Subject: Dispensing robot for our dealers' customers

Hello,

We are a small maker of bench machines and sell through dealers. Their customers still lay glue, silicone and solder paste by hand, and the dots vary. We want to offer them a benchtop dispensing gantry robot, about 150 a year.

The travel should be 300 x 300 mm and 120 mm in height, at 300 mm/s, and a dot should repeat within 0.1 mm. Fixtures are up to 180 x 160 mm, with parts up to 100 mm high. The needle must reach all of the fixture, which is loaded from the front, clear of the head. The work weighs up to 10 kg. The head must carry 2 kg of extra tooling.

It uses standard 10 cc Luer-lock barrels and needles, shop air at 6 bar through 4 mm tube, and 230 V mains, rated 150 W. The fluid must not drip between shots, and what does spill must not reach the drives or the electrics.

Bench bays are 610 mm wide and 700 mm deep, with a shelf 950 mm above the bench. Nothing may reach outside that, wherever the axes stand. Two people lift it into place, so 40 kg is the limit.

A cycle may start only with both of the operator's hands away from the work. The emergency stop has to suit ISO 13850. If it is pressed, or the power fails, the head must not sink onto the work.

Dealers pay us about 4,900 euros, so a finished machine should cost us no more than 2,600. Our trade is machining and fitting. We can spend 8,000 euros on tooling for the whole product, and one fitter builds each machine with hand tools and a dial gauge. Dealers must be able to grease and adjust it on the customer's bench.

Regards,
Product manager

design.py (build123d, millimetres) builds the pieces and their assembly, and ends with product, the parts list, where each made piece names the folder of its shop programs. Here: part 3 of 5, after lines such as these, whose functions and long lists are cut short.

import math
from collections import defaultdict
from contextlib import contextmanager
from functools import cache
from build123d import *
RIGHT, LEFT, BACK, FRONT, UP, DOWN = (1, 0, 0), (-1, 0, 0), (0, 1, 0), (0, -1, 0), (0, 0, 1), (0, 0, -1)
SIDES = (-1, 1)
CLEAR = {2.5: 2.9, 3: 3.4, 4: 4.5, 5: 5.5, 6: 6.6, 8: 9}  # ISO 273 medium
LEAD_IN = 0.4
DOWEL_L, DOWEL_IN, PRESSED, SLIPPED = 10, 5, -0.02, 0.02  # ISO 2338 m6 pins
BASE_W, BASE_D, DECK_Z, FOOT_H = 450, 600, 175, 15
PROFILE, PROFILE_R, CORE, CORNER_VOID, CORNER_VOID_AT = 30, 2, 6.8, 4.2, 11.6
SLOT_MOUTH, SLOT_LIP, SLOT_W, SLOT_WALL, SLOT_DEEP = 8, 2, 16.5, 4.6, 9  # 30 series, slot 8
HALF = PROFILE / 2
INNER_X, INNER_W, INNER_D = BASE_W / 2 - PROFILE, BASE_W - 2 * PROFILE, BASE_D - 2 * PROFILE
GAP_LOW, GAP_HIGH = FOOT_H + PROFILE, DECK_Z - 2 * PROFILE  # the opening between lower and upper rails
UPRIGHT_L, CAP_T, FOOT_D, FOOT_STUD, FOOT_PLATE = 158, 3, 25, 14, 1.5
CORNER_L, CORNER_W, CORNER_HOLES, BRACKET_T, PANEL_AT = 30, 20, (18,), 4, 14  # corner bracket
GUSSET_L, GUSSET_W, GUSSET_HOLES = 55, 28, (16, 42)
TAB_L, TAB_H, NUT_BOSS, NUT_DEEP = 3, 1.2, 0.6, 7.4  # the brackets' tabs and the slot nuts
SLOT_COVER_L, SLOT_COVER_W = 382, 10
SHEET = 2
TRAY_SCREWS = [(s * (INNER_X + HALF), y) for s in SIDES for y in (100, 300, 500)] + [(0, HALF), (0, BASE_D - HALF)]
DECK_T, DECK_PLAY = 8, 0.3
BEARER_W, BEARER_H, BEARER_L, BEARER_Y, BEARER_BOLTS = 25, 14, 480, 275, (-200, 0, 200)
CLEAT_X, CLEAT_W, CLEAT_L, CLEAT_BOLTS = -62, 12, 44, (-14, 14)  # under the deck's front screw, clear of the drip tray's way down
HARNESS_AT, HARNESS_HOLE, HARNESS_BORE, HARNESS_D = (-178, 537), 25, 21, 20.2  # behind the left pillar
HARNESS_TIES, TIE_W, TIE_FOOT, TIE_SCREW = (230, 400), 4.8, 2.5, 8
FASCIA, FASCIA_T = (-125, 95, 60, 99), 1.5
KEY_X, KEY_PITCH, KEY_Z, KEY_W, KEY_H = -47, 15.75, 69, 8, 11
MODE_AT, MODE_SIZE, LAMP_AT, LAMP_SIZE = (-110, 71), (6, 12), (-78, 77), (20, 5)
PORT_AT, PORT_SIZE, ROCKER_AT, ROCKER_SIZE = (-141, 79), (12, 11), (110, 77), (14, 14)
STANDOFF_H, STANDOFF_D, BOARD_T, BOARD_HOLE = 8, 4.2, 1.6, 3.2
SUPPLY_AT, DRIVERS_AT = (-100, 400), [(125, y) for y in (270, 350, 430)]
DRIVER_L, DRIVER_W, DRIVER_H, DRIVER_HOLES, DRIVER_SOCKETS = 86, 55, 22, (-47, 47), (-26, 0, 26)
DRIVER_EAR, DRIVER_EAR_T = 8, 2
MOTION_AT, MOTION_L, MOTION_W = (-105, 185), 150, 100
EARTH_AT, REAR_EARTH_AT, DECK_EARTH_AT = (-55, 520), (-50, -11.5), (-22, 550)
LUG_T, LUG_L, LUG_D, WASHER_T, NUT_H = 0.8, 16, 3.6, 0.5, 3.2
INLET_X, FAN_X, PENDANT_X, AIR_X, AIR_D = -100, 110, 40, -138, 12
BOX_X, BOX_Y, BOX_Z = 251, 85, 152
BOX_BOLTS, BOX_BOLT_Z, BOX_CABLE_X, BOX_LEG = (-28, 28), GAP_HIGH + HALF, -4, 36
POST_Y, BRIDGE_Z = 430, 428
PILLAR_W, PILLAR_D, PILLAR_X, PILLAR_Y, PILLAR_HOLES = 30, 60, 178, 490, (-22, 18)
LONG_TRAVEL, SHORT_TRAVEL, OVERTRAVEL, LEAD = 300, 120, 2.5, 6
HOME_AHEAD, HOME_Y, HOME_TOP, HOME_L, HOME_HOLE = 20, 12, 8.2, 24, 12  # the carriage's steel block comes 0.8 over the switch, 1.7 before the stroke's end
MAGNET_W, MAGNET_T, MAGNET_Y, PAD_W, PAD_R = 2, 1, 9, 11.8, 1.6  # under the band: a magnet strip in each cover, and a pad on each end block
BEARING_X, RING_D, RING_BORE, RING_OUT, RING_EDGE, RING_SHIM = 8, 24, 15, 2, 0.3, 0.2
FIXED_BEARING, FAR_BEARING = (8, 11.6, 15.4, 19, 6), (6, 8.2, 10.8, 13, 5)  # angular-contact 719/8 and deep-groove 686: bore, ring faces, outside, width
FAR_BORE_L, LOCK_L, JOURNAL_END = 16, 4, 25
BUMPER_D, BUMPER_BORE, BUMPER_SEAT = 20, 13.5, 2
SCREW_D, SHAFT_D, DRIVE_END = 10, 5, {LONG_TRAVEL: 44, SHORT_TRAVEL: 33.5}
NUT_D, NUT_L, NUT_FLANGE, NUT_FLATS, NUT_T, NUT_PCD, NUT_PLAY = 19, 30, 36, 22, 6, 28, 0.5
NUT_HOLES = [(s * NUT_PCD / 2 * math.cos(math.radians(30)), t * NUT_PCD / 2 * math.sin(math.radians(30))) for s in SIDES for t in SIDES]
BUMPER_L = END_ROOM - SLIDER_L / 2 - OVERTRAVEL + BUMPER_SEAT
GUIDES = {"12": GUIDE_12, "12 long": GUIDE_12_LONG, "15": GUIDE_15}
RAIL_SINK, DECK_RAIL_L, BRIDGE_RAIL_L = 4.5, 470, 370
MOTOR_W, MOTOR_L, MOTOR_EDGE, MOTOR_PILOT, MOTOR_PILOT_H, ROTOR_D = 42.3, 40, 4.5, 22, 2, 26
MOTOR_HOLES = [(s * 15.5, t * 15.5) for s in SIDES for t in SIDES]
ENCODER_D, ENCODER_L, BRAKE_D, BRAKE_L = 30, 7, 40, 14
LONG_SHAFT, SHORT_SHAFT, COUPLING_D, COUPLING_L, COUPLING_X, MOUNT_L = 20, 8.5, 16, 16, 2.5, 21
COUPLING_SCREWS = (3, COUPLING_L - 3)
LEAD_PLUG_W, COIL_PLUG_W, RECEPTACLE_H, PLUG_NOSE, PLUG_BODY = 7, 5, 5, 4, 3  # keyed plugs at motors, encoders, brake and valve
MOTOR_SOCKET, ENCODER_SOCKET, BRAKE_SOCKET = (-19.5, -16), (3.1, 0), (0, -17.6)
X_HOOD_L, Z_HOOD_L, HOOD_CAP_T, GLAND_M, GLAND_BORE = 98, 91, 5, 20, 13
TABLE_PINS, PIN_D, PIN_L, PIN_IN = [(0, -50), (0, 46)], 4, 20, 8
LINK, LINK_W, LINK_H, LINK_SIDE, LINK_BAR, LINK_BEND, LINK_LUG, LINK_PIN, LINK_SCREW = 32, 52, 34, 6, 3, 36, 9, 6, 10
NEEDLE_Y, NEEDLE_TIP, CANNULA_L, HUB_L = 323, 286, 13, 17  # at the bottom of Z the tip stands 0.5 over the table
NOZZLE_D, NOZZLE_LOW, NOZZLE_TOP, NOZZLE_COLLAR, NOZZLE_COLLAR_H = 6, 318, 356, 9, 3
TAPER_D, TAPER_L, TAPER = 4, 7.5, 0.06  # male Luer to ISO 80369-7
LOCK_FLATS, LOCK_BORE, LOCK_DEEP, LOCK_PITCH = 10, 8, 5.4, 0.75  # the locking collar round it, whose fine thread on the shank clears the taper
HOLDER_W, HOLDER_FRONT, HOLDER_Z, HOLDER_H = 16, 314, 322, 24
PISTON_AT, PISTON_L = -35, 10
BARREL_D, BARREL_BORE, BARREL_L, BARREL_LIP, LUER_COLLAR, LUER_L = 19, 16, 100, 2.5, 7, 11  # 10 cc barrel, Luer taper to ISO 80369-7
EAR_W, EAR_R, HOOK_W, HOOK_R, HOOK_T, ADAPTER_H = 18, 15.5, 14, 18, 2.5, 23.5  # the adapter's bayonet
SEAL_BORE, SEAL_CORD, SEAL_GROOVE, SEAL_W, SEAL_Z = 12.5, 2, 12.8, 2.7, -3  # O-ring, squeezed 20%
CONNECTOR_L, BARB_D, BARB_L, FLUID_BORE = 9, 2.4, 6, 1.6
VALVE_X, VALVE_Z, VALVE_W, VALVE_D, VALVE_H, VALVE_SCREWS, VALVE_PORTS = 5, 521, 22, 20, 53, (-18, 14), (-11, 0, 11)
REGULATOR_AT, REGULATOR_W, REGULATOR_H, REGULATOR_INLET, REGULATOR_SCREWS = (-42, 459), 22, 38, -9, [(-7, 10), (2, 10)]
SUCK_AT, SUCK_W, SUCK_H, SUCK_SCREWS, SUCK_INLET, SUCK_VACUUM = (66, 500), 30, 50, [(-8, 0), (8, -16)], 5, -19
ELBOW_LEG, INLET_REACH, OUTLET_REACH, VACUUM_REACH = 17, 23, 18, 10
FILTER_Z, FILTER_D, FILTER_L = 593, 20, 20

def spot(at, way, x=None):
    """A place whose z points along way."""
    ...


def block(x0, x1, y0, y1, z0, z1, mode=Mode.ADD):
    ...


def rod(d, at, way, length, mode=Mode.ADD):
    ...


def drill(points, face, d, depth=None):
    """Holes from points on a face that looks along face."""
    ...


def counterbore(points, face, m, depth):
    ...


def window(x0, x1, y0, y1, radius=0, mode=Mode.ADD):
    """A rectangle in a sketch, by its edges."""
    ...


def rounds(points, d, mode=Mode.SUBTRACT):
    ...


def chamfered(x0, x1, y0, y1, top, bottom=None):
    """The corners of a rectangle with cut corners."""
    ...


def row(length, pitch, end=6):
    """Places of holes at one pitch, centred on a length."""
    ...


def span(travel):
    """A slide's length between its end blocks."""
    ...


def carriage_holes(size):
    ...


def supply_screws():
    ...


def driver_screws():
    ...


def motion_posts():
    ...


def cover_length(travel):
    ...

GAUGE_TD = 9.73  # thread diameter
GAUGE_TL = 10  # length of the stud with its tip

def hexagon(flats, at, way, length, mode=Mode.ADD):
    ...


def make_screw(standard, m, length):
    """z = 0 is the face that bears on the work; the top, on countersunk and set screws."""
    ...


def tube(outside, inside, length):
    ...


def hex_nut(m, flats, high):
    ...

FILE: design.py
def make_washer():
    return tube(7, 3.2, WASHER_T)


def make_lock_washer():
    with BuildPart() as washer:
        add(tube(8, 4.3, WASHER_T))
        with PolarLocations(4, 11):
            Box(1.6, 0.5, 4 * WASHER_T, mode=Mode.SUBTRACT)
    return washer.part


def make_earth_stud():
    return make_screw("ISO7380", 4, 12)


def make_earth_lug():
    """Its crimp barrel points along x."""
    with BuildPart() as lug:
        add(tube(8, 4.3, LUG_T))
        block(3, LUG_L - 4, -1.5, 1.5, 0, LUG_T)
        rod(LUG_D, (LUG_L, 0, LUG_D / 2), LEFT, 7)
        drill([(LUG_L, 0, LUG_D / 2)], RIGHT, 2.5, 6)
    return lug.part


def make_standoff():
    return tube(STANDOFF_D, 3, STANDOFF_H)


def dowel(d, length):
    with BuildPart() as pin:
        rod(d, (0, 0, 0), UP, length)
        chamfer(pin.edges().filter_by(GeomType.CIRCLE), LEAD_IN)
    return pin.part


def make_locating_pin():
    return dowel(PIN_D, PIN_L)


def make_dowel_3():
    return dowel(3, DOWEL_L)


def make_dowel_4():
    return dowel(4, DOWEL_L)


def make_diamond_pin():
    """Its outer half is relieved along x, where the pitch of two holes may differ."""
    with BuildPart() as pin:
        add(dowel(4, DOWEL_L))
        with BuildSketch(Plane.XY.offset(DOWEL_IN)):
            Circle(4)
            Polygon((1.5, 0), (0.5, 2.1), (-0.5, 2.1), (-1.5, 0), (-0.5, -2.1), (0.5, -2.1), align=None, mode=Mode.SUBTRACT)
        extrude(amount=DOWEL_L, mode=Mode.SUBTRACT)
    return pin.part


def make_slot_nut():
    """z = 0 is the profile's face; the slot runs along x. A sprung ball on the slot's floor keeps it where it is put."""
    side = [(3.85, NUT_BOSS - SLOT_LIP), (3.85, -SLOT_LIP), (7.5, -SLOT_LIP), (7.5, -SLOT_WALL), (4.7, -NUT_DEEP)]
    with BuildPart() as nut:
        with BuildSketch(Plane.YZ):
            Polygon(*[(-y, z) for y, z in side], *side[::-1], align=None)
        extrude(amount=7.5, both=True)
        drill([(0, 0, 0)], UP, 5)
        with Locations((5, 0, 2 - SLOT_DEEP)):
            Sphere(2)
    return nut.part


def make_slot_cover():
    """z = 0 is the profile's face; its legs catch behind the slot's lips."""
    out, inside = SLOT_MOUTH / 2 - 0.05, SLOT_MOUTH / 2 - 0.85
    side = [(SLOT_COVER_W / 2 - 0.5, 0.6), (SLOT_COVER_W / 2, 0), (out, 0), (out, -SLOT_LIP), (out + 0.45, -SLOT_LIP), (out - 0.3, -5), (inside, -5), (inside, -0.4)]
    with BuildPart() as cover:
        with BuildSketch(Plane.YZ):
            Polygon(*[(-y, z) for y, z in side], *side[::-1], align=None)
        extrude(amount=SLOT_COVER_L / 2, both=True)
    return cover.part


def angle_bracket(leg, width, holes):
    """A die-cast corner with two cheeks; its legs run along x and z, and their tabs line it up in the slots."""
    with BuildPart() as bracket:
        with BuildSketch(Plane.XZ):
            Polygon((0, 0), (leg, 0), (leg, BRACKET_T + 1), (BRACKET_T + 1, leg), (0, leg), align=None)
        extrude(amount=width / 2, both=True)
        block(BRACKET_T, leg, BRACKET_T - width / 2, width / 2 - BRACKET_T, BRACKET_T, leg, Mode.SUBTRACT)
        for k in (BRACKET_T, leg - TAB_L):
            block(k, k + TAB_L, 0.1 - SLOT_MOUTH / 2, SLOT_MOUTH / 2 - 0.1, -TAB_H, 0)
            block(-TAB_H, 0, 0.1 - SLOT_MOUTH / 2, SLOT_MOUTH / 2 - 0.1, k, k + TAB_L)
        drill([(k, 0, 0) for k in holes], DOWN, CLEAR[5], BRACKET_T)
        drill([(0, 0, k) for k in holes], LEFT, CLEAR[5], BRACKET_T)
    return bracket.part


def make_corner_bracket():
    with BuildPart() as bracket:
        add(angle_bracket(CORNER_L, CORNER_W, CORNER_HOLES))
        drill([(PANEL_AT, 0, PANEL_AT)], BACK, 4)
    return bracket.part


def make_post_bracket():
    return angle_bracket(GUSSET_L, GUSSET_W, GUSSET_HOLES)


def make_corner_cap():
    with BuildPart() as cap:
        with BuildSketch():
            Circle(PROFILE)
            window(0, PROFILE, 0, PROFILE, mode=Mode.INTERSECT)
        extrude(amount=CAP_T)
        fillet(cap.edges().group_by(Axis.Z)[-1].filter_by(GeomType.CIRCLE), 1.5)
        rod(CORE - 1.2, (HALF, HALF, 0), DOWN, 10)
        for z in (2, 5, 8):  # barbs, 7.4 across as sold, and drawn as the core folds them
            rod(CORE + 0.04, (HALF, HALF, -z), DOWN, 1.5)
    return cap.part


def make_foot():
    with BuildPart() as foot:
        rod(FOOT_D, (0, 0, -FOOT_PLATE), DOWN, FOOT_H - FOOT_PLATE)
        fillet(foot.edges().group_by(Axis.Z)[0], 3)
    return foot.part


def make_foot_stud():
    with BuildPart() as stud:
        rod(8, (0, 0, 0), UP, FOOT_STUD)
        rod(FOOT_D - 1, (0, 0, 0), DOWN, FOOT_PLATE)
    return stud.part


def make_cable_bush():
    r, inside, barb = HARNESS_HOLE / 2, HARNESS_BORE / 2, -DECK_T - 0.2
    with BuildPart() as bush:
        with BuildSketch(Plane.XZ):
            Polygon((inside, 2), (r + 2, 2), (r + 2, 0), (r - 0.1, 0), (r - 0.1, barb), (r + 0.6, barb), (r - 0.8, barb - 4), (inside, barb - 4), align=None)
        revolve(axis=Axis.Z)
        with Locations((0, 0, -0.5)), PolarLocations(r, 8):  # slits between its catches
            Box(8, 2, 2 * DECK_T, align=(Align.CENTER, Align.CENTER, Align.MAX), mode=Mode.SUBTRACT)
    return bush.part


def make_harness_tie():
    """Its foot lies on z = 0; the bundle runs along x."""
    axis = (-TIE_W / 2, 0, HARNESS_AT[1] - PILLAR_Y - PILLAR_D / 2)
    with BuildPart() as tie:
        block(-TIE_SCREW - 5, TIE_W / 2, -5, 5, 0, TIE_FOOT)
        block(-TIE_W / 2, TIE_W / 2, -5, 5, 0, axis[2])
        rod(HARNESS_D + 2.6, axis, RIGHT, TIE_W)
        rod(HARNESS_D, axis, RIGHT, TIE_W, Mode.SUBTRACT)
        drill([(-TIE_SCREW, 0, 0)], DOWN, CLEAR[4])
    return tie.part


def rail_section(size, play):
    g = GUIDES[size]
    w, h = g["w"] / 2 + play, g["h"]
    side = [(w, -play), (w, 0.45 * h), (w - 1, 0.58 * h), (w - 1, 0.68 * h), (w, 0.8 * h), (w, h - 0.4 + play), (w - 0.4, h + play)]
    with BuildSketch(Plane.YZ) as section:
        Polygon(*side, *[(-y, z) for y, z in side[::-1]], align=None)
    return section.sketch


def guide_rail(size, length):
    with BuildPart() as rail:
        extrude(rail_section(size, 0), amount=length / 2, both=True)
        counterbore([(x, 0, GUIDES[size]["h"]) for x in row(length, GUIDES[size]["pitch"])], UP, 3, RAIL_SINK)
    return rail.part


def guide_carriage(size):
    g = GUIDES[size]
    with BuildPart() as carriage:
        block(-g["block"] / 2, g["block"] / 2, -g["wide"] / 2, g["wide"] / 2, g["gap"], g["top"])
        block(-g["long"] / 2, g["long"] / 2, 0.4 - g["wide"] / 2, g["wide"] / 2 - 0.4, g["gap"], g["top"] - 0.5)  # end caps and wipers
        extrude(rail_section(size, 0.08), amount=g["long"], both=True, mode=Mode.SUBTRACT)
        drill([(*p, g["top"]) for p in carriage_holes(size)], UP, 3, g["deep"])
    return carriage.part


def make_deck_rail():
    return guide_rail("12", DECK_RAIL_L)


def make_deck_carriage():
    return guide_carriage("12")


def make_bridge_rail():
    return guide_rail("12", BRIDGE_RAIL_L)


def make_bridge_carriage():
    return guide_carriage("12 long")


def make_long_rail():
    return guide_rail("15", span(LONG_TRAVEL) - 2)


def make_short_rail():
    return guide_rail("15", span(SHORT_TRAVEL) - 2)


def make_long_rail_carriage():
    return guide_carriage("15")


def make_short_rail_carriage():
    return guide_carriage("15")


def ball_screw(travel):
    half, far = span(travel) / 2, span(travel) / 2 + BEARING_X
    with BuildPart() as screw:
        rod(SCREW_D, (-far, 0, 0), RIGHT, 2 * far)
        rod(FIXED_BEARING[0], (half, 0, 0), RIGHT, JOURNAL_END)
        rod(SHAFT_D, (half, 0, 0), RIGHT, DRIVE_END[travel])
        rod(FAR_BEARING[0] + 0.005, (-far, 0, 0), LEFT, FAR_BEARING[4] + 2)  # k5
        chamfer([screw.edges().filter_by(GeomType.CIRCLE).sort_by(Axis.X)[k] for k in (0, -1)], LEAD_IN)
        rod(SCREW_D, (-far - FAR_BEARING[4], 0, 0), LEFT, 0.75, Mode.SUBTRACT)  # groove for DIN 6799 4
        rod(4, (-far - FAR_BEARING[4], 0, 0), LEFT, 0.75)
    return screw.part


def make_long_ball_screw():
    return ball_screw(LONG_TRAVEL)


def make_short_ball_screw():
    return ball_screw(SHORT_TRAVEL)


def make_long_ball_nut():
    with BuildPart() as nut:
        rod(NUT_FLANGE, (0, 0, 0), RIGHT, NUT_T)
        block(0, NUT_T, -NUT_FLANGE, NUT_FLANGE, -NUT_FLATS / 2, NUT_FLATS / 2, Mode.INTERSECT)
        rod(NUT_D - 0.02, (0, 0, 0), LEFT, NUT_L)
        drill([(NUT_T, 0, 0)], RIGHT, SCREW_D)
        drill([(NUT_T, y, z) for y, z in NUT_HOLES], RIGHT, CLEAR[3])
    return nut.part


def make_short_ball_nut():
    return make_long_ball_nut()


def outer_ring(bearing):
    """With the balls and the two shields, which lie under its faces."""
    _, inner, outer, outside, width = bearing
    with BuildPart() as ring:
        add(tube(outside, inner + 0.1, width))
        drill([(0, 0, 0)], DOWN, outer, 0.2)
        drill([(0, 0, width)], UP, outer, 0.2)
    return ring.part


def make_fixed_bearing_inner():
    return tube(FIXED_BEARING[1], FIXED_BEARING[0], FIXED_BEARING[4])


def make_fixed_bearing_outer():
    return outer_ring(FIXED_BEARING)


def make_far_bearing_inner():
    return tube(FAR_BEARING[1], FAR_BEARING[0], FAR_BEARING[4])


def make_far_bearing_outer():
    return outer_ring(FAR_BEARING)


def make_lock_nut():
    with BuildPart() as nut:
        add(tube(11, FIXED_BEARING[0], LOCK_L))
        with BuildSketch():  # it bears on the inner ring only
            Circle(6)
            Circle(FIXED_BEARING[1] / 2 - 0.1, mode=Mode.SUBTRACT)
        extrude(amount=0.5, mode=Mode.SUBTRACT)
        for s in SIDES:
            block(s * 4.7, s * 6, -1, 1, LOCK_L - 2, LOCK_L, Mode.SUBTRACT)
    return nut.part


def make_circlip():
    with BuildPart() as clip:
        add(tube(9, 4, 0.7))
        block(-1.67, 1.67, 0, 6, 0, 1, Mode.SUBTRACT)
    return clip.part


def make_bumper():
    return tube(BUMPER_D - 0.1, BUMPER_BORE, BUMPER_L)


def magnet_strip(travel):
    with BuildPart() as strip:
        Box(cover_length(travel), MAGNET_W - 0.1, MAGNET_T, align=(Align.CENTER, Align.CENTER, Align.MAX))
    return strip.part


def make_long_magnet_strip():
    return magnet_strip(LONG_TRAVEL)


def make_short_magnet_strip():
    return magnet_strip(SHORT_TRAVEL)


def plug_nose(width, length, tight=0):
    """A square with two cut corners, which key it."""
    half = (width - 2 + tight) / 2
    with BuildPart() as nose:
        with BuildSketch():
            Polygon(*chamfered(-half, half, -half, half, half / 2, 0), align=None)
        extrude(amount=-length)
    return nose.part


def receptacle(width):
    """A keyed socket that stands on z = 0."""
    with BuildPart() as socket:
        Box(width, width, RECEPTACLE_H, align=(Align.CENTER, Align.CENTER, Align.MIN))
        with Locations((0, 0, RECEPTACLE_H)):
            add(plug_nose(width, PLUG_NOSE + 0.2), mode=Mode.SUBTRACT)
    return socket.part


def lead_plug(width):
    """z = 0 lies on its socket's rim."""
    with BuildPart() as plug:
        Box(width, width, PLUG_BODY, align=(Align.CENTER, Align.CENTER, Align.MIN))
        add(plug_nose(width, PLUG_NOSE, 0.03))
    return plug.part


def make_motor_plug():
    return lead_plug(LEAD_PLUG_W)


def make_encoder_plug():
    return lead_plug(LEAD_PLUG_W)


def make_coil_plug():
    return lead_plug(COIL_PLUG_W)


def on_rear(p, deep):
    """A place on a rear face of a motor, deep behind its flange."""
    return spot((*p, -deep), DOWN, RIGHT)


def make_home_switch():
    """Its sensing face lies on z = 0."""
    with BuildPart() as switch:
        rod(5, (0, 0, 0), DOWN, HOME_L)
    return switch.part


def make_home_switch_nut():
    return hex_nut(5, 7, 2.5)


def make_motor_stator():
    """The flange lies on z = 0, the shaft points along z."""
    with BuildPart() as stator:
        with BuildSketch():
            Polygon(*chamfered(-MOTOR_W / 2, MOTOR_W / 2, -MOTOR_W / 2, MOTOR_W / 2, MOTOR_EDGE), align=None)
        extrude(amount=-MOTOR_L)
        rod(MOTOR_PILOT, (0, 0, 0), UP, MOTOR_PILOT_H)
        rod(ROTOR_D + 0.4, (0, 0, -7), DOWN, MOTOR_L - 14, Mode.SUBTRACT)
        drill([(0, 0, 0)], UP, SHAFT_D + 0.1)
        drill([(*p, 0) for p in MOTOR_HOLES], UP, 3, 4.5)
        with Locations(on_rear(MOTOR_SOCKET, MOTOR_L - 0.5)):
            Box(LEAD_PLUG_W, LEAD_PLUG_W, 1)
        with Locations(on_rear(MOTOR_SOCKET, MOTOR_L)):
            add(receptacle(LEAD_PLUG_W))
    return stator.part


def rotor(shaft, tail):
    with BuildPart() as core:
        rod(SHAFT_D, (0, 0, shaft), DOWN, shaft + MOTOR_L + tail)
        chamfer(core.edges().group_by(Axis.Z)[-1], LEAD_IN)
        rod(ROTOR_D, (0, 0, -7.2), DOWN, MOTOR_L - 14.4)
    return core.part


def can(d, top, length, room, socket, width):
    with BuildPart() as case:
        rod(d, (0, 0, top), DOWN, length)
        chamfer(case.edges().group_by(Axis.Z)[0], 0.8)
        drill([(0, 0, top)], UP, SHAFT_D + 1, room)
        with Locations(on_rear(socket, length - top)):
            add(receptacle(width))
    return case.part


def make_motor_rotor():
    return rotor(LONG_SHAFT, ENCODER_L - 3)


def make_motor_encoder():
    return can(ENCODER_D, -MOTOR_L, ENCODER_L, ENCODER_L - 2, ENCODER_SOCKET, LEAD_PLUG_W)


def make_z_motor_stator():
    return make_motor_stator()


def make_z_motor_rotor():
    return rotor(SHORT_SHAFT, BRAKE_L + ENCODER_L - 3)


def make_z_motor_brake():
    return can(BRAKE_D, -MOTOR_L, BRAKE_L, BRAKE_L, BRAKE_SOCKET, COIL_PLUG_W)


def make_z_motor_encoder():
    return can(ENCODER_D, -MOTOR_L - BRAKE_L, ENCODER_L, ENCODER_L - 2, ENCODER_SOCKET, LEAD_PLUG_W)

def make_coupling():
    with BuildPart() as coupling:
        rod(COUPLING_D, (0, 0, 0), RIGHT, COUPLING_L)
        drill([(0, 0, 0)], LEFT, SHAFT_D)
        drill([(x, 0, COUPLING_D / 2) for x in COUPLING_SCREWS], UP, 3, COUPLING_D / 2)
        for k, s in enumerate((1, -1, 1)):  # the slits that let it flex
            x = COUPLING_L / 2 + 1.4 * (k - 1)
            block(x - 0.25, x + 0.25, -COUPLING_D, COUPLING_D, -s * 4, s * COUPLING_D, Mode.SUBTRACT)
    return coupling.part


def make_coupling_screws():
    with BuildPart() as pair:
        for x in COUPLING_SCREWS:
            rod(3, (x, 0, SHAFT_D / 2), UP, 5)
            hexagon(1.5, (x, 0, SHAFT_D / 2 + 5), DOWN, 1.5, Mode.SUBTRACT)
    return pair.part


def make_motor_connector():
    with BuildPart() as plug:
        rod(38, (0, 0, 0), UP, 22)
        rod(32, (0, 0, 22), UP, 18)
        fillet(plug.edges().group_by(Axis.Z)[-1], 6)
        with PolarLocations(19, 12):
            Cylinder(1.5, 18, align=(Align.CENTER, Align.CENTER, Align.MIN), mode=Mode.SUBTRACT)
        rod(GLAND_M, (0, 0, 0), DOWN, HOOD_CAP_T)
        drill([(0, 0, 0)], UP, GLAND_BORE)
    return plug.part


def make_cable_gland():
    """Its three-hole insert, which grips the cables, is left out"""
    with BuildPart() as gland:
        rod(23, (0, 0, 0), UP, 24)
        fillet(gland.edges().group_by(Axis.Z)[-1], 4)
        hexagon(24, (0, 0, 0), UP, 5)
        hexagon(24, (0, 0, 8), UP, 10)
        rod(GLAND_M, (0, 0, 0), DOWN, HOOD_CAP_T)
        drill([(0, 0, 0)], UP, GLAND_BORE)
    return gland.part


def make_cable_connector():
    with BuildPart() as plug:
        rod(32, (0, 0, -23), UP, 46)
        fillet(plug.edges().filter_by(GeomType.CIRCLE), 7)
        rod(39, (0, 0, -11), UP, 22)
        with PolarLocations(19.5, 12):
            Cylinder(1.5, 22, mode=Mode.SUBTRACT)
        drill([(0, 0, 0)], UP, GLAND_BORE)
    return plug.part


def make_chain_link():
    """From the pivot at the origin to the next at x = LINK; it bends toward +z. The stops inside its joints are left out"""
    h, layer, out = LINK_H / 2, (LINK_SIDE - 0.2) / 2, LINK_W / 2
    fold, back = h * math.tan(math.radians(LINK_BEND + 2)), h * math.tan(math.radians(LINK_BEND - 8))
    with BuildPart() as link:
        with BuildSketch(Plane.XZ.offset(out)):  # outer cheek, with the eye
            Polygon((0, -h), (LINK - back, -h), (LINK - 0.4, 0), (LINK - fold, h), (0, h), align=None)
            rounds([(LINK, 0)], 2 * LINK_LUG + 0.6)
            Circle(LINK_LUG)
            Circle(LINK_PIN / 2 + 0.1, mode=Mode.SUBTRACT)
        extrude(amount=-layer)
        with BuildSketch(Plane.XZ.offset(out - LINK_SIDE)):  # inner cheek, with the pin
            Polygon((back, -h), (LINK, -h), (LINK, h), (fold, h), (0.4, 0), align=None)
            Circle(LINK_LUG + 0.3, mode=Mode.SUBTRACT)
            rounds([(LINK, 0)], 2 * LINK_LUG, Mode.ADD)
        extrude(amount=layer)
        block(fold, LINK - fold, -out, LINK_SIDE - out, -h, h)
        rod(LINK_PIN, (LINK, LINK_SIDE - out, 0), FRONT, LINK_SIDE - 0.2)
        mirror(about=Plane.XZ)
        block(4, LINK - 4, LINK_SIDE - out, out - LINK_SIDE, -h, LINK_BAR - h)
        block(9, LINK - 9, LINK_SIDE - out, out - LINK_SIDE, h - LINK_BAR, h)
        block(fold - 1, LINK - fold + 1, LINK_SIDE - out - 1, out - LINK_SIDE + 1, -h, LINK_BAR - h)
    return link.part


def make_chain_end():
    with BuildPart() as end:
        add(make_chain_link())
        drill([(LINK / 2, s * LINK_SCREW, 0) for s in SIDES], UP, 3)  # brass inserts
        for x in (4, LINK - 9):  # combs, to whose teeth each cable is tied; the ties are left out
            for y in (-12, -4, 4, 12):
                block(x, x + 5, y - 1.5, y + 1.5, -LINK_H / 2, LINK_BAR - LINK_H / 2, Mode.SUBTRACT)
    return end.part


def make_driver():
    with BuildPart() as driver:
        block(-DRIVER_L / 2, DRIVER_L / 2, -DRIVER_W / 2, DRIVER_W / 2, 0, DRIVER_H)
        for x in row(DRIVER_L, 8):
            block(x - 2, x + 2, -DRIVER_W / 2, DRIVER_W / 2 - 14, DRIVER_H - 4, DRIVER_H, Mode.SUBTRACT)  # fins
        block(-DRIVER_L / 2, DRIVER_L / 2, DRIVER_W / 2 - 10, DRIVER_W / 2, 8, DRIVER_H, Mode.SUBTRACT)
        for x in DRIVER_SOCKETS:  # keyed sockets: supply and steps, encoder, motor
            block(x - 11, x + 11, DRIVER_W / 2 - 9.5, DRIVER_W / 2, 8, 17)
        block(-DRIVER_L / 2 - DRIVER_EAR, DRIVER_L / 2 + DRIVER_EAR, -DRIVER_W / 2, DRIVER_W / 2, 0, DRIVER_EAR_T)
        drill([(x, 0, 0) for x in DRIVER_HOLES], DOWN, CLEAR[3])
    return driver.part


def make_key():
    """It stands on the board at z = 0."""
    with BuildPart() as key:
        block(-KEY_W / 2, KEY_W / 2, -KEY_H / 2, KEY_H / 2, 5, STANDOFF_H + 4)
        chamfer(key.edges().group_by(Axis.Z)[-1], 0.6)
        block(-3, 3, -3, 3, 0, 3.5)
        rod(3.5, (0, 0, 0), UP, 5)
    return key.part


def make_mode_switch():
    w, h = MODE_SIZE
    with BuildPart() as switch:
        block(-w / 2, w / 2, -h / 2, h / 2, 0, STANDOFF_H + 1)
        block(-1.5, 1.5, 0, 4, 0, STANDOFF_H + 4)
    return switch.part


def make_status_lamp():
    w, h = LAMP_SIZE
    with BuildPart() as lamp:
        block(-w / 2, w / 2, -h / 2, h / 2, 0, STANDOFF_H + FASCIA_T)
    return lamp.part


def snap_in(size, rim, depth):
    """A body for a rectangular cut-out, with a rim in front of z = 0 and two catches behind the sheet."""
    w, h = size
    with BuildPart() as case:
        block(-w / 2, w / 2, -h / 2, h / 2, -depth, 0)
        block(-w / 2 - rim, w / 2 + rim, -h / 2 - rim, h / 2 + rim, 0, 1.5)
        with BuildSketch(Plane.XZ):
            Polygon((-w / 2, -SHEET - 4), (w / 2, -SHEET - 4), (w / 2 + 0.5, -SHEET), (-w / 2 - 0.5, -SHEET), align=None)
        extrude(amount=2, both=True)
        for s in SIDES:
            block(s * (w / 2 - 1.5), s * (w / 2 - 0.8), -h, h, -SHEET - 8, -0.5, Mode.SUBTRACT)
    return case.part


def make_usb_socket():
    with BuildPart() as socket:
        add(snap_in(PORT_SIZE, 1, 16))
        with BuildSketch(Plane.XY.offset(1.5)):  # USB type B
            Polygon(*chamfered(-4.2, 4.2, -3.9, 3.9, 1.5, 0), align=None)
            Rectangle(5.6, 3.2, mode=Mode.SUBTRACT)
        extrude(amount=-9, mode=Mode.SUBTRACT)
    return socket.part


def make_run_switch():
    with BuildPart() as switch:
        add(snap_in(ROCKER_SIZE, 1.5, 16))
        with BuildSketch(Plane.XZ):
            Polygon((-6, 1.5), (6, 1.5), (6, 4.5), (0, 2.6), (-6, 2.4), align=None)
        extrude(amount=6, both=True)
    return switch.part


def make_air_inlet():
    with BuildPart() as union:
        hexagon(14, (0, 0, 0), UP, 4)
        rod(AIR_D, (0, 0, 12), DOWN, 26)
        drill([(0, 0, 0)], UP, 4.1)
    return union.part


def make_air_inlet_nut():
    return hex_nut(AIR_D, 14, 3)


def make_fitting():
    """M5 push-in fitting; its thread points to -z."""
    with BuildPart() as fitting:
        hexagon(10, (0, 0, 0), UP, 4)
        rod(9.5, (0, 0, 0), UP, 15)
        rod(5, (0, 0, 0), DOWN, 4)
        drill([(0, 0, 0)], UP, 2.5)
        drill([(0, 0, 15)], UP, 4.1, 12)
    return fitting.part


def elbow(reach, hose):
    """M5 push-in elbow; its thread points to -z, its leg along x."""
    with BuildPart() as fitting:
        hexagon(8, (0, 0, 0), UP, 3)
        rod(7.5, (0, 0, 0), UP, reach)
        rod(5, (0, 0, 0), DOWN, 4)
        rod(hose + 5, (-4.5, 0, reach), RIGHT, ELBOW_LEG + 4.5)
        drill([(0, 0, -4)], DOWN, 2.5, reach + 5)
        drill([(ELBOW_LEG, 0, reach)], RIGHT, hose + 0.1, ELBOW_LEG + 2)
    return fitting.part


def make_inlet_elbow():
    return elbow(INLET_REACH, 4)


def make_outlet_elbow():
    return elbow(OUTLET_REACH, 6)


def make_vacuum_elbow():
    return elbow(VACUUM_REACH, 4)


def make_hose_fitting():
    with BuildPart() as fitting:
        hexagon(10, (0, 0, 0), UP, 3)
        rod(10, (0, 0, 0), UP, 11)
        rod(5, (0, 0, 0), DOWN, 4)
        drill([(0, 0, 0)], UP, 2.5)
        drill([(0, 0, 11)], UP, 6.1, 9)
    return fitting.part


def make_silencer():
    with BuildPart() as silencer:
        rod(8, (0, 0, 0), UP, 16)
        fillet(silencer.edges().group_by(Axis.Z)[-1], 1.5)
        hexagon(8, (0, 0, 0), UP, 3)
        rod(5, (0, 0, 0), DOWN, 4)
        drill([(0, 0, -4)], DOWN, 2.5, 16)
    return silencer.part


def make_solenoid_valve():
    """Its back lies on y = 0. On its left, from below: exhaust 3, supply 1, exhaust 5; on its right: outlets 2 and 4.
    Energised it joins 1 to 2 and 4 to 5, at rest 1 to 4 and 2 to 3; the spool is left out"""
    w, y = VALVE_W / 2, -VALVE_D / 2
    with BuildPart() as valve:
        block(-w, w, -VALVE_D, 0, -VALVE_H / 2, VALVE_H / 2)
        fillet(valve.edges().filter_by(Axis.Z), 1)
        block(-w, w, -VALVE_D, 0.5 - VALVE_D, 18, 18.6, Mode.SUBTRACT)  # the seam under the coil
        drill([(-w, y, z) for z in VALVE_PORTS], LEFT, 5, 5)
        drill([(w, y, z) for z in VALVE_PORTS[:2]], RIGHT, 5, 5)
        drill([(w, y, z) for z in VALVE_PORTS[:2]], RIGHT, 2.5)
        with Locations((0, y, VALVE_H / 2)):
            add(receptacle(COIL_PLUG_W))
        counterbore([(0, -VALVE_D, z) for z in VALVE_SCREWS], FRONT, 3, 4)
    return valve.part


SPINDLE_D, SPINDLE_L = 6, 8  # under a knob


def make_regulator():
    """Its back lies on y = 0."""
    w, h = REGULATOR_W / 2, REGULATOR_H / 2
    with BuildPart() as body:
        block(-w, w, -2 * w, 0, -h, h)
        chamfer(body.edges().filter_by(Axis.Z), 1)
        drill([(0, -2 * w, 0)], FRONT, GAUGE_TD, GAUGE_TL + 1)  # G1/8
        drill([(0, 0, REGULATOR_INLET)], BACK, 5, 5)
        drill([(0, 0, REGULATOR_INLET)], BACK, 2.5, w + 1)
        drill([(0, -w, h)], UP, 5, 5)
        drill([(0, -w, h)], UP, 2.5, h - REGULATOR_INLET + 1)
        drill([(x, 0, z) for x, z in REGULATOR_SCREWS], BACK, 3, 6)
        rod(SPINDLE_D, (0, -w, -h), DOWN, SPINDLE_L)
    return body.part


def make_regulator_knob():
    with BuildPart() as knob:
        rod(17, (0, -REGULATOR_W / 2, -REGULATOR_H / 2), DOWN, 25)
        fillet(knob.edges().group_by(Axis.Z)[0], 1.5)
        with Locations((0, -REGULATOR_W / 2, -REGULATOR_H / 2 - 16)), PolarLocations(8.8, 12):
            Cylinder(0.8, 20, mode=Mode.SUBTRACT)
        drill([(0, -REGULATOR_W / 2, -REGULATOR_H / 2)], UP, SPINDLE_D - 0.04, SPINDLE_L + 1)
    return knob.part


STEM_L, HAND_VALVE_L = 11, 35


def make_hand_valve_stem():
    with BuildPart() as stem:
        hexagon(12, (0, 0, 0), UP, STEM_L)
        rod(SPINDLE_D, (0, 0, STEM_L), UP, SPINDLE_L)
        rod(5, (0, 0, 0), DOWN, 4)
        drill([(0, 0, 0)], UP, 2.5)
    return stem.part


def make_hand_valve():
    with BuildPart() as valve:
        rod(18, (0, 0, STEM_L), UP, 13)
        rod(14, (0, 0, STEM_L), UP, HAND_VALVE_L)
        block(-8, 9, -8, 8, STEM_L + 16, STEM_L + HAND_VALVE_L - 1)
        rod(6, (0, 0, STEM_L + 22), LEFT, 12)
        rod(13, (-11, 0, STEM_L + 22), LEFT, 5)
        drill([(0, 0, 0)], UP, 2.5)
        drill([(0, 0, STEM_L + HAND_VALVE_L)], UP, 4.1, 10)
        drill([(0, 0, STEM_L)], DOWN, SPINDLE_D - 0.04, SPINDLE_L)
    return valve.part


def make_suck_back_valve():
    """A venturi with a needle valve: air comes in at its right, leaves by the silencer at its front, and draws on the port at its left. Its back lies on y = 0."""
    w, h = SUCK_W / 2, SUCK_H / 2
    with BuildPart() as valve:
        block(-w, w, -2 * w, 0, -h, h)
        fillet(valve.edges().filter_by(Axis.Z), 2)
        block(-w, w, -2 * w, 0.6 - 2 * w, 9, 9.6, Mode.SUBTRACT)
        rod(18, (0, -w, h), UP, 24)
        hexagon(25, (0, -w, h + 2), UP, 12)
        rod(SPINDLE_D, (0, -w, h + 24), UP, SPINDLE_L)
        drill([(w, -w, SUCK_INLET)], RIGHT, 5, 5)
        drill([(w, -w, SUCK_INLET)], RIGHT, 2.5, w + 1)
        for port, face in (((-w, -w, SUCK_VACUUM), LEFT), ((0, -2 * w, 0), FRONT)):
            drill([port], face, 5, 5)
            drill([port], face, 2.5, w + 1)
        rod(2, (0, -w, SUCK_INLET), DOWN, SUCK_INLET - SUCK_VACUUM, Mode.SUBTRACT)
        drill([(x, 0, z) for x, z in SUCK_SCREWS], BACK, CLEAR[3])
    return valve.part


def make_suck_back_knob():
    with BuildPart() as knob:
        rod(SUCK_W - 1, (0, -SUCK_W / 2, SUCK_H / 2 + 24), UP, 22)
        fillet(knob.edges().group_by(Axis.Z)[-1], 2)
        with Locations((0, -SUCK_W / 2, SUCK_H / 2 + 34)), PolarLocations(SUCK_W / 2, 16):
            Cylinder(1.1, 24, mode=Mode.SUBTRACT)
        drill([(0, -SUCK_W / 2, SUCK_H / 2 + 24)], DOWN, SPINDLE_D - 0.04, SPINDLE_L + 1)
    return knob.part


FILTER_OFF, FILTER_END = 5, 10


def make_line_filter():
    """x = 0 lies on the head plate's edge."""
    with BuildPart() as body:
        block(0, FILTER_D, -5, FILTER_OFF + 8, -FILTER_L / 2, FILTER_L / 2)
        fillet(body.edges().filter_by(Axis.Z), 2)
        rod(10, (FILTER_D / 2, FILTER_OFF, -FILTER_L / 2 - FILTER_END), UP, FILTER_L + 2 * FILTER_END)
        drill([(FILTER_D / 2, FILTER_OFF, 0)], UP, 4.1)
        drill([(0, 0, 0)], LEFT, CLEAR[3])
    return body.part


def make_barrel():
    """It hangs by its ears on z = 0."""
    r, inside = BARREL_D / 2, BARREL_BORE / 2
    collar, tip = -BARREL_L - LUER_COLLAR, -BARREL_L - LUER_L
    with BuildPart() as barrel:
        with BuildSketch(Plane.XZ):
            Polygon((inside, BARREL_LIP), (r + 2.5, BARREL_LIP), (r + 2.5, 0), (r, 0), (r, 4 - BARREL_L), (4.5, -BARREL_L), (4.5, collar), (2.12, collar),
                    (2, tip), (1, tip), (1, 1 - BARREL_L), (inside, 5 - BARREL_L), align=None)
        revolve(axis=Axis.Z)
        with BuildSketch():
            Circle(EAR_R)
            Rectangle(EAR_W, 2 * EAR_R, mode=Mode.INTERSECT)
            Circle(r, mode=Mode.SUBTRACT)
        extrude(amount=BARREL_LIP)
    return barrel.part


def make_piston():
    """A wiper piston, which lies on the fluid; z = 0 is its rim."""
    r = BARREL_BORE / 2 + 0.02
    with BuildPart() as piston:
        with BuildSketch(Plane.XZ):
            Polygon((r - 1, 0), (r, 0), (r, 3 - PISTON_L), (0, -PISTON_L), (0, 1.2 - PISTON_L), (r - 1, 3.8 - PISTON_L), align=None)
        revolve(axis=Axis.Z)
    return piston.part


def make_barrel_adapter():
    """A quarter turn puts its two hooks, whose tops lie on z = 0, under the barrel's ears: they carry the 120 N of 6 bar."""
    roof = BARREL_LIP + 0.2
    with BuildPart() as adapter:
        rod(2 * HOOK_R, (0, 0, -HOOK_T), UP, HOOK_T + roof + 4)
        block(-HOOK_W / 2, HOOK_W / 2, -HOOK_R, HOOK_R, -ADAPTER_H, ADAPTER_H, Mode.INTERSECT)
        rod(2 * EAR_R + 0.6, (0, 0, 0), UP, roof, Mode.SUBTRACT)
        rod(BARREL_D + 5.6, (0, 0, 0), DOWN, HOOK_T, Mode.SUBTRACT)
        with BuildSketch(Plane.XY.offset(roof)):
            RectangleRounded(20, 26, 4)
        extrude(amount=ADAPTER_H - roof - 10)
        rod(BARREL_D, (0, 0, roof), UP, ADAPTER_H - roof)
        rod(BARREL_BORE - 0.2, (0, 0, roof), DOWN, 10)
        chamfer(adapter.edges().group_by(Axis.Z)[0], 0.8)
        rod(BARREL_BORE, (0, 0, SEAL_Z - SEAL_W / 2), UP, SEAL_W, Mode.SUBTRACT)
        rod(SEAL_GROOVE, (0, 0, SEAL_Z - SEAL_W / 2), UP, SEAL_W)
        drill([(0, 0, 0)], UP, 2.5)
        drill([(0, 0, ADAPTER_H)], UP, 4.1, 12)
    return adapter.part


def make_adapter_seal():
    with BuildPart() as ring:
        Torus((SEAL_BORE + SEAL_CORD) / 2, SEAL_CORD / 2)
    return ring.part


def barb(at, way):
    """A nipple for the 3 x 2 feed tube."""
    rod(BARB_D - 0.3, at, way, BARB_L)
    with Locations(spot(off(at, way, BARB_L / 2), way)):
        Cone(BARB_D / 2 + 0.1, BARB_D / 2 - 0.15, BARB_L / 2, align=(Align.CENTER, Align.CENTER, Align.MIN))


def make_luer_connector():
    """z = 0 lies on the barrel's collar."""
    taper = LUER_L - LUER_COLLAR
    with BuildPart() as connector:
        hexagon(7, (0, 0, 0), DOWN, CONNECTOR_L)
        barb((0, 0, -CONNECTOR_L), DOWN)
        Cone(1.96, 2.1, taper + 0.7, align=(Align.CENTER, Align.CENTER, Align.MAX), mode=Mode.SUBTRACT)
        drill([(0, 0, 0)], UP, FLUID_BORE)
    return connector.part


def luer_taper(z, play=0, mode=Mode.ADD):
    with Locations((0, 0, z)):
        Cone((TAPER_D + play) / 2, (TAPER_D + TAPER * TAPER_L + play) / 2, TAPER_L, align=(Align.CENTER, Align.CENTER, Align.MIN), mode=mode)


def make_nozzle():
    """It hangs by its collar on the holder, and stays there when a needle is changed. The needle's tip is the origin."""
    low, seat, top = (z - NEEDLE_TIP for z in (NOZZLE_LOW, HOLDER_Z + HOLDER_H, NOZZLE_TOP))
    with BuildPart() as nozzle:
        rod(NOZZLE_D, (0, 0, low), UP, top - low)
        rod(NOZZLE_COLLAR, (0, 0, seat), UP, NOZZLE_COLLAR_H)
        luer_taper(low - TAPER_L)
        barb((0, 0, top), UP)
        drill([(0, 0, top + BARB_L)], UP, FLUID_BORE)
    return nozzle.part


def make_needle_lock():
    """It screws on to the nozzle's shank from below, up to the holder. The needle's lugs turn into its two-start thread, which is left out. The needle's tip is the origin."""
    seat, top = NOZZLE_LOW - NEEDLE_TIP, HOLDER_Z - NEEDLE_TIP
    with BuildPart() as lock:
        hexagon(LOCK_FLATS, (0, 0, seat - LOCK_DEEP), UP, top - seat + LOCK_DEEP)
        drill([(0, 0, seat - LOCK_DEEP)], DOWN, LOCK_BORE, LOCK_DEEP)
        drill([(0, 0, top)], UP, NOZZLE_D)
    return lock.part


def make_needle():
    """Its tip is the origin; its hub seats on the nozzle's taper."""
    top = CANNULA_L + HUB_L
    with BuildPart() as needle:
        with BuildSketch(Plane.XZ):
            Polygon((0.4, 0), (0.65, 0), (0.65, CANNULA_L), (1.5, CANNULA_L), (3, top - 8), (3, top - 1), (3.9, top - 1), (3.9, top), (1.9, top), (1.9, top - 7), (0.4, top - 11), align=None)
        revolve(axis=Axis.Z)
        luer_taper(NOZZLE_LOW - NEEDLE_TIP - TAPER_L, -0.02, Mode.SUBTRACT)
    return needle.part


# ---------------------------------------------------------------- where each copy stands, in the order of assembly

places, members, joins, joints, couples, loops, drives = defaultdict(list), defaultdict(list), [], [], [], [], []
order, bends, fasteners, earth_lugs, lead_ends = [[]], [], {}, {}, {}
WORLD = Location()


def point(on, p):
    return [round(v, 4) for v in (on * Pos(*p)).position]


def heading(on, way):
    return [round(a - b, 4) for a, b in zip(point(on, way), point(on, (0, 0, 0)))]


def put(pieces, spots, way=UP, travel=40, body="frame", on=WORLD, **more):
    """One step: a piece, or the pieces of a bought unit, at each spot. Gives the names of the copies."""
    pieces = [pieces] if isinstance(pieces, str) else pieces
    names = []
    for at in spots if isinstance(spots, list) else [spots]:
        for piece, owner in zip(pieces, [body] * len(pieces) if isinstance(body, str) else body):
            places[piece].append(on * at)
            names.append(f"{piece}-{len(places[piece])}")
            members[owner].append(names[-1])
    order[-1].append({"put": names, **(more if "in_place" in more else {"from": heading(on, way), "travel": travel, **more})})
    return names


def screws(standard, m, length, points, way, body="frame", on=WORLD, travel=None):
    """Those in the slides, the table, the carriage and the head go in with medium threadlocker, as do the set screws of pulleys and coupling."""
    name = {"ISO4762": "Cap", "ISO7380": "Button", "ISO10642": "Countersunk", "ISO4026": "Set"}[standard] + f" screw M{m}x{length}"
    fasteners[name] = (standard, m, length)
    return put(name, [spot(p, way) for p in points], way, travel or length + 1, body, on)


def cap_screws(*sizes, **more):
    return screws("ISO4762", *sizes, **more)


def button_screws(*sizes, **more):
    return screws("ISO7380", *sizes, **more)


@contextmanager
def aside(name, way, travel, on=WORLD, **more):
    """What is put inside is built aside, and then comes in as one."""
    order.append([])
    yield
    steps = order.pop()
    order[-1] += [{"group": name, "steps": steps}, {"put": ["@" + name], "from": heading(on, way), "travel": travel, **more}]


def join(copies, to, how):
    joins.extend([copy, to, how] for copy in copies)


def as_one(copies):
    """The parts of a bought unit come joined by their maker."""
    joins.extend([b, a, "press"] for a, b in zip(copies, copies[1:]))


def off(p, way, far):
    return tuple(a + far * b for a, b in zip(p, way))


def against(way):
    return tuple(-v for v in way)


def dowels(d, points, face, into, body="frame", on=WORLD):
    join(put(f"Dowel {d}", [spot(off(p, face, -DOWEL_IN), face) for p in points], face, DOWEL_L, body, on), into, "press")


def pin_pair(points, face, into, body="frame", on=WORLD):
    """A round dowel, and a diamond pin whose lands bear across their pitch."""
    first, second = points
    dowels(4, [first], face, into, body, on)
    join(put("Diamond pin", spot(off(second, face, -DOWEL_IN), face, Vector(second) - Vector(first)), face, DOWEL_L, body, on), into, "press")


def plug_in(piece, socket, into, lead, body):
    """A lead's plug in the socket that stands at that place; notes where the lead leaves it."""
    join(put(piece, Pos(0, 0, RECEPTACLE_H), UP, PLUG_NOSE + 1, body, socket), into, "press")
    lead_ends[lead] = point(socket, (0, 0, RECEPTACLE_H + PLUG_BODY))


def slot_nuts(bolts, along, travel):
    put("Slot nut", [spot(p, face, along) for p, face in bolts], along, travel)


def earth_stack(on, *layers):
    """Nuts, toothed washers and lugs (given by the way they point), one on the other along z; gives where each lug's wire starts and the way it leaves."""
    z, lugs = 0, []
    for layer in layers:
        piece, turn = (layer, 0) if isinstance(layer, str) else ("Earth lug", layer)
        at = on * Location((0, 0, z), turn)
        put(piece, WORLD, UP, 20, on=at)
        lugs += [(point(at, (LUG_L - 5, 0, LUG_D / 2)), heading(at, RIGHT))] * (piece == "Earth lug")
        z += {"Nut": NUT_H, "Lock washer": WASHER_T, "Earth lug": LUG_T}[piece]
    return lugs


def build_frame():
    corners = [(s, t) for s in SIDES for t in SIDES]
    middle_y = {-1: HALF, 1: BASE_D - HALF}
    ends = {}  # for each side of the base, where its rails meet an upright and the way they run from there
    for s in SIDES:
        ends["cross", s] = [((k * INNER_X, middle_y[s]), (-k, 0, 0)) for k in SIDES]
        ends["side", s] = [((s * (INNER_X + HALF), BASE_D / 2 + k * INNER_D / 2), (0, -k, 0)) for k in SIDES]
    hole, bars, uprights = CORNER_HOLES[0], {}, []

    def rails(level, z, face):
        for (kind, s), (first, second) in ends.items():
            along, x = first[1], s * (INNER_X + HALF)
            feet = [(off((*p, z), way, hole), face) for p, way in (first, second)]
            more = [((*p, FOOT_H), DOWN) for p in TRAY_SCREWS if level == "Lower" and (p[0] == x if kind == "side" else p == (0, middle_y[s]))]
            if (level, kind) == ("Upper", "side"):
                more = [((s * INNER_X, BEARER_Y + y, DECK_Z - HALF), (-s, 0, 0)) for y in BEARER_BOLTS] + [((x, POST_Y - y, DECK_Z), UP) for y in GUSSET_HOLES]
                more += [((s * BASE_W / 2, BOX_Y + y, BOX_BOLT_Z), (s, 0, 0)) for y in BOX_BOLTS]
            if (level, kind, s) == ("Upper", "cross", -1):
                more = [((CLEAT_X + k, PROFILE, DECK_Z - HALF), BACK) for k in CLEAT_BOLTS]
            with aside(f"{level} {kind} rail {SIDES.index(s) + 1}".lower(), UP, 200):
                height = FOOT_H + HALF if level == "Lower" else DECK_Z - PROFILE
                bars[level, kind, s] = put(f"{level} {kind} rail", spot((*first[0], height), along, Vector(UP).cross(Vector(along))))[0]
                slot_nuts(feet + more, along, BASE_D)
                put("Corner bracket", [spot((*p, z), face, way) for p, way in (first, second)], face)
                cap_screws(5, 12, [off(p, face, BRACKET_T) for p, _ in feet], face)

    def bolt_to_uprights(z):
        for way in (RIGHT, LEFT, BACK, FRONT):
            cap_screws(5, 12, [off((*p, z), w, BRACKET_T) for pair in ends.values() for p, w in pair if w == way], way, travel=40)

    for (s, t), turn in zip(corners, (180, 90, 270, 0)):
        at = Location((s * INNER_X, BASE_D / 2 + t * INNER_D / 2, FOOT_H), turn)
        core = point(at, (HALF, HALF, 0))
        with aside(f"upright {turn // 90 + 1}", UP, 200):
            uprights.append((put("Upright", at)[0], at))
            slot_nuts([((*p, z), way) for pair in ends.values() for p, way in pair if math.dist(p, core[:2]) < PROFILE for z in (GAP_LOW + hole, GAP_HIGH - hole)], UP, UPRIGHT_L)
            put(["Foot", "Foot stud"], Pos(*core), DOWN)
    rails("Lower", GAP_LOW, UP)
    bolt_to_uprights(GAP_LOW + hole)
    rails("Upper", GAP_HIGH, DOWN)
    bolt_to_uprights(GAP_HIGH - hole)
    for upright, at in uprights:
        join(put("Corner cap", at * Pos(0, 0, UPRIGHT_L)), upright, "press")
    for rail, y, z, face in (("Lower", 0, FOOT_H + HALF, FRONT), ("Upper", 0, GAP_HIGH + HALF, FRONT), ("Upper", 0, DECK_Z - HALF, FRONT), ("Upper", HALF, DECK_Z, UP)):
        join(put("Slot cover", spot((INNER_X - 0.5 - SLOT_COVER_L / 2, y, z), face, RIGHT), face, 10), bars[rail, "cross", -1], "snap")
    put("Deck cleat", Pos(CLEAT_X, PROFILE, DECK_Z - DECK_T))
    cap_screws(5, 20, [(CLEAT_X + x, PROFILE + CLEAT_W, DECK_Z - HALF) for x in CLEAT_BOLTS], BACK)
    for s in SIDES:
        put("Deck bearer", Location((s * INNER_X, BEARER_Y, DECK_Z - DECK_T - (BEARER_H if s > 0 else 0)), (0, 180 if s > 0 else 0, 0)))
        cap_screws(5, 25, [(s * (INNER_X - BEARER_W + 8), BEARER_Y + y, DECK_Z - HALF) for y in BEARER_BOLTS], (-s, 0, 0), travel=50)


def build_tray():
    low = FOOT_H - SHEET
    with aside("electrics tray", DOWN, 60):
        tray = put("Floor tray", Pos(0, 0, low))[0]
        join(put("Standoff", [Pos(*p, low) for p in motion_posts()], DOWN, 10), tray, "press")
        join(put("Clinch nut", [spot((*p, low), DOWN) for p in driver_screws()], DOWN, 5), tray, "press")
        put(["Supply", "Terminal cover"], Location((*SUPPLY_AT, FOOT_H), 90))
        put("Washer", [Pos(*p, low - WASHER_T) for p in supply_screws()], DOWN, 5)
        button_screws(3, 4, [(*p, low - WASHER_T) for p in supply_screws()], DOWN)
        put("Driver", [Pos(*p, FOOT_H) for p in DRIVERS_AT])
        button_screws(3, 6, [(*p, FOOT_H + DRIVER_EAR_T) for p in driver_screws()], UP)
        put("Motion board", Pos(*MOTION_AT, low + STANDOFF_H))
        button_screws(3, 6, [(*p, low + STANDOFF_H + BOARD_T) for p in motion_posts()], UP)
        put("Earth stud", spot((*EARTH_AT, low), DOWN), DOWN, 20)
        earth_lugs["tray"] = earth_stack(Pos(*EARTH_AT, FOOT_H), "Nut", 90, 0, 180, "Lock washer", "Nut")
    button_screws(5, 10, [(*p, low) for p in TRAY_SCREWS], DOWN)
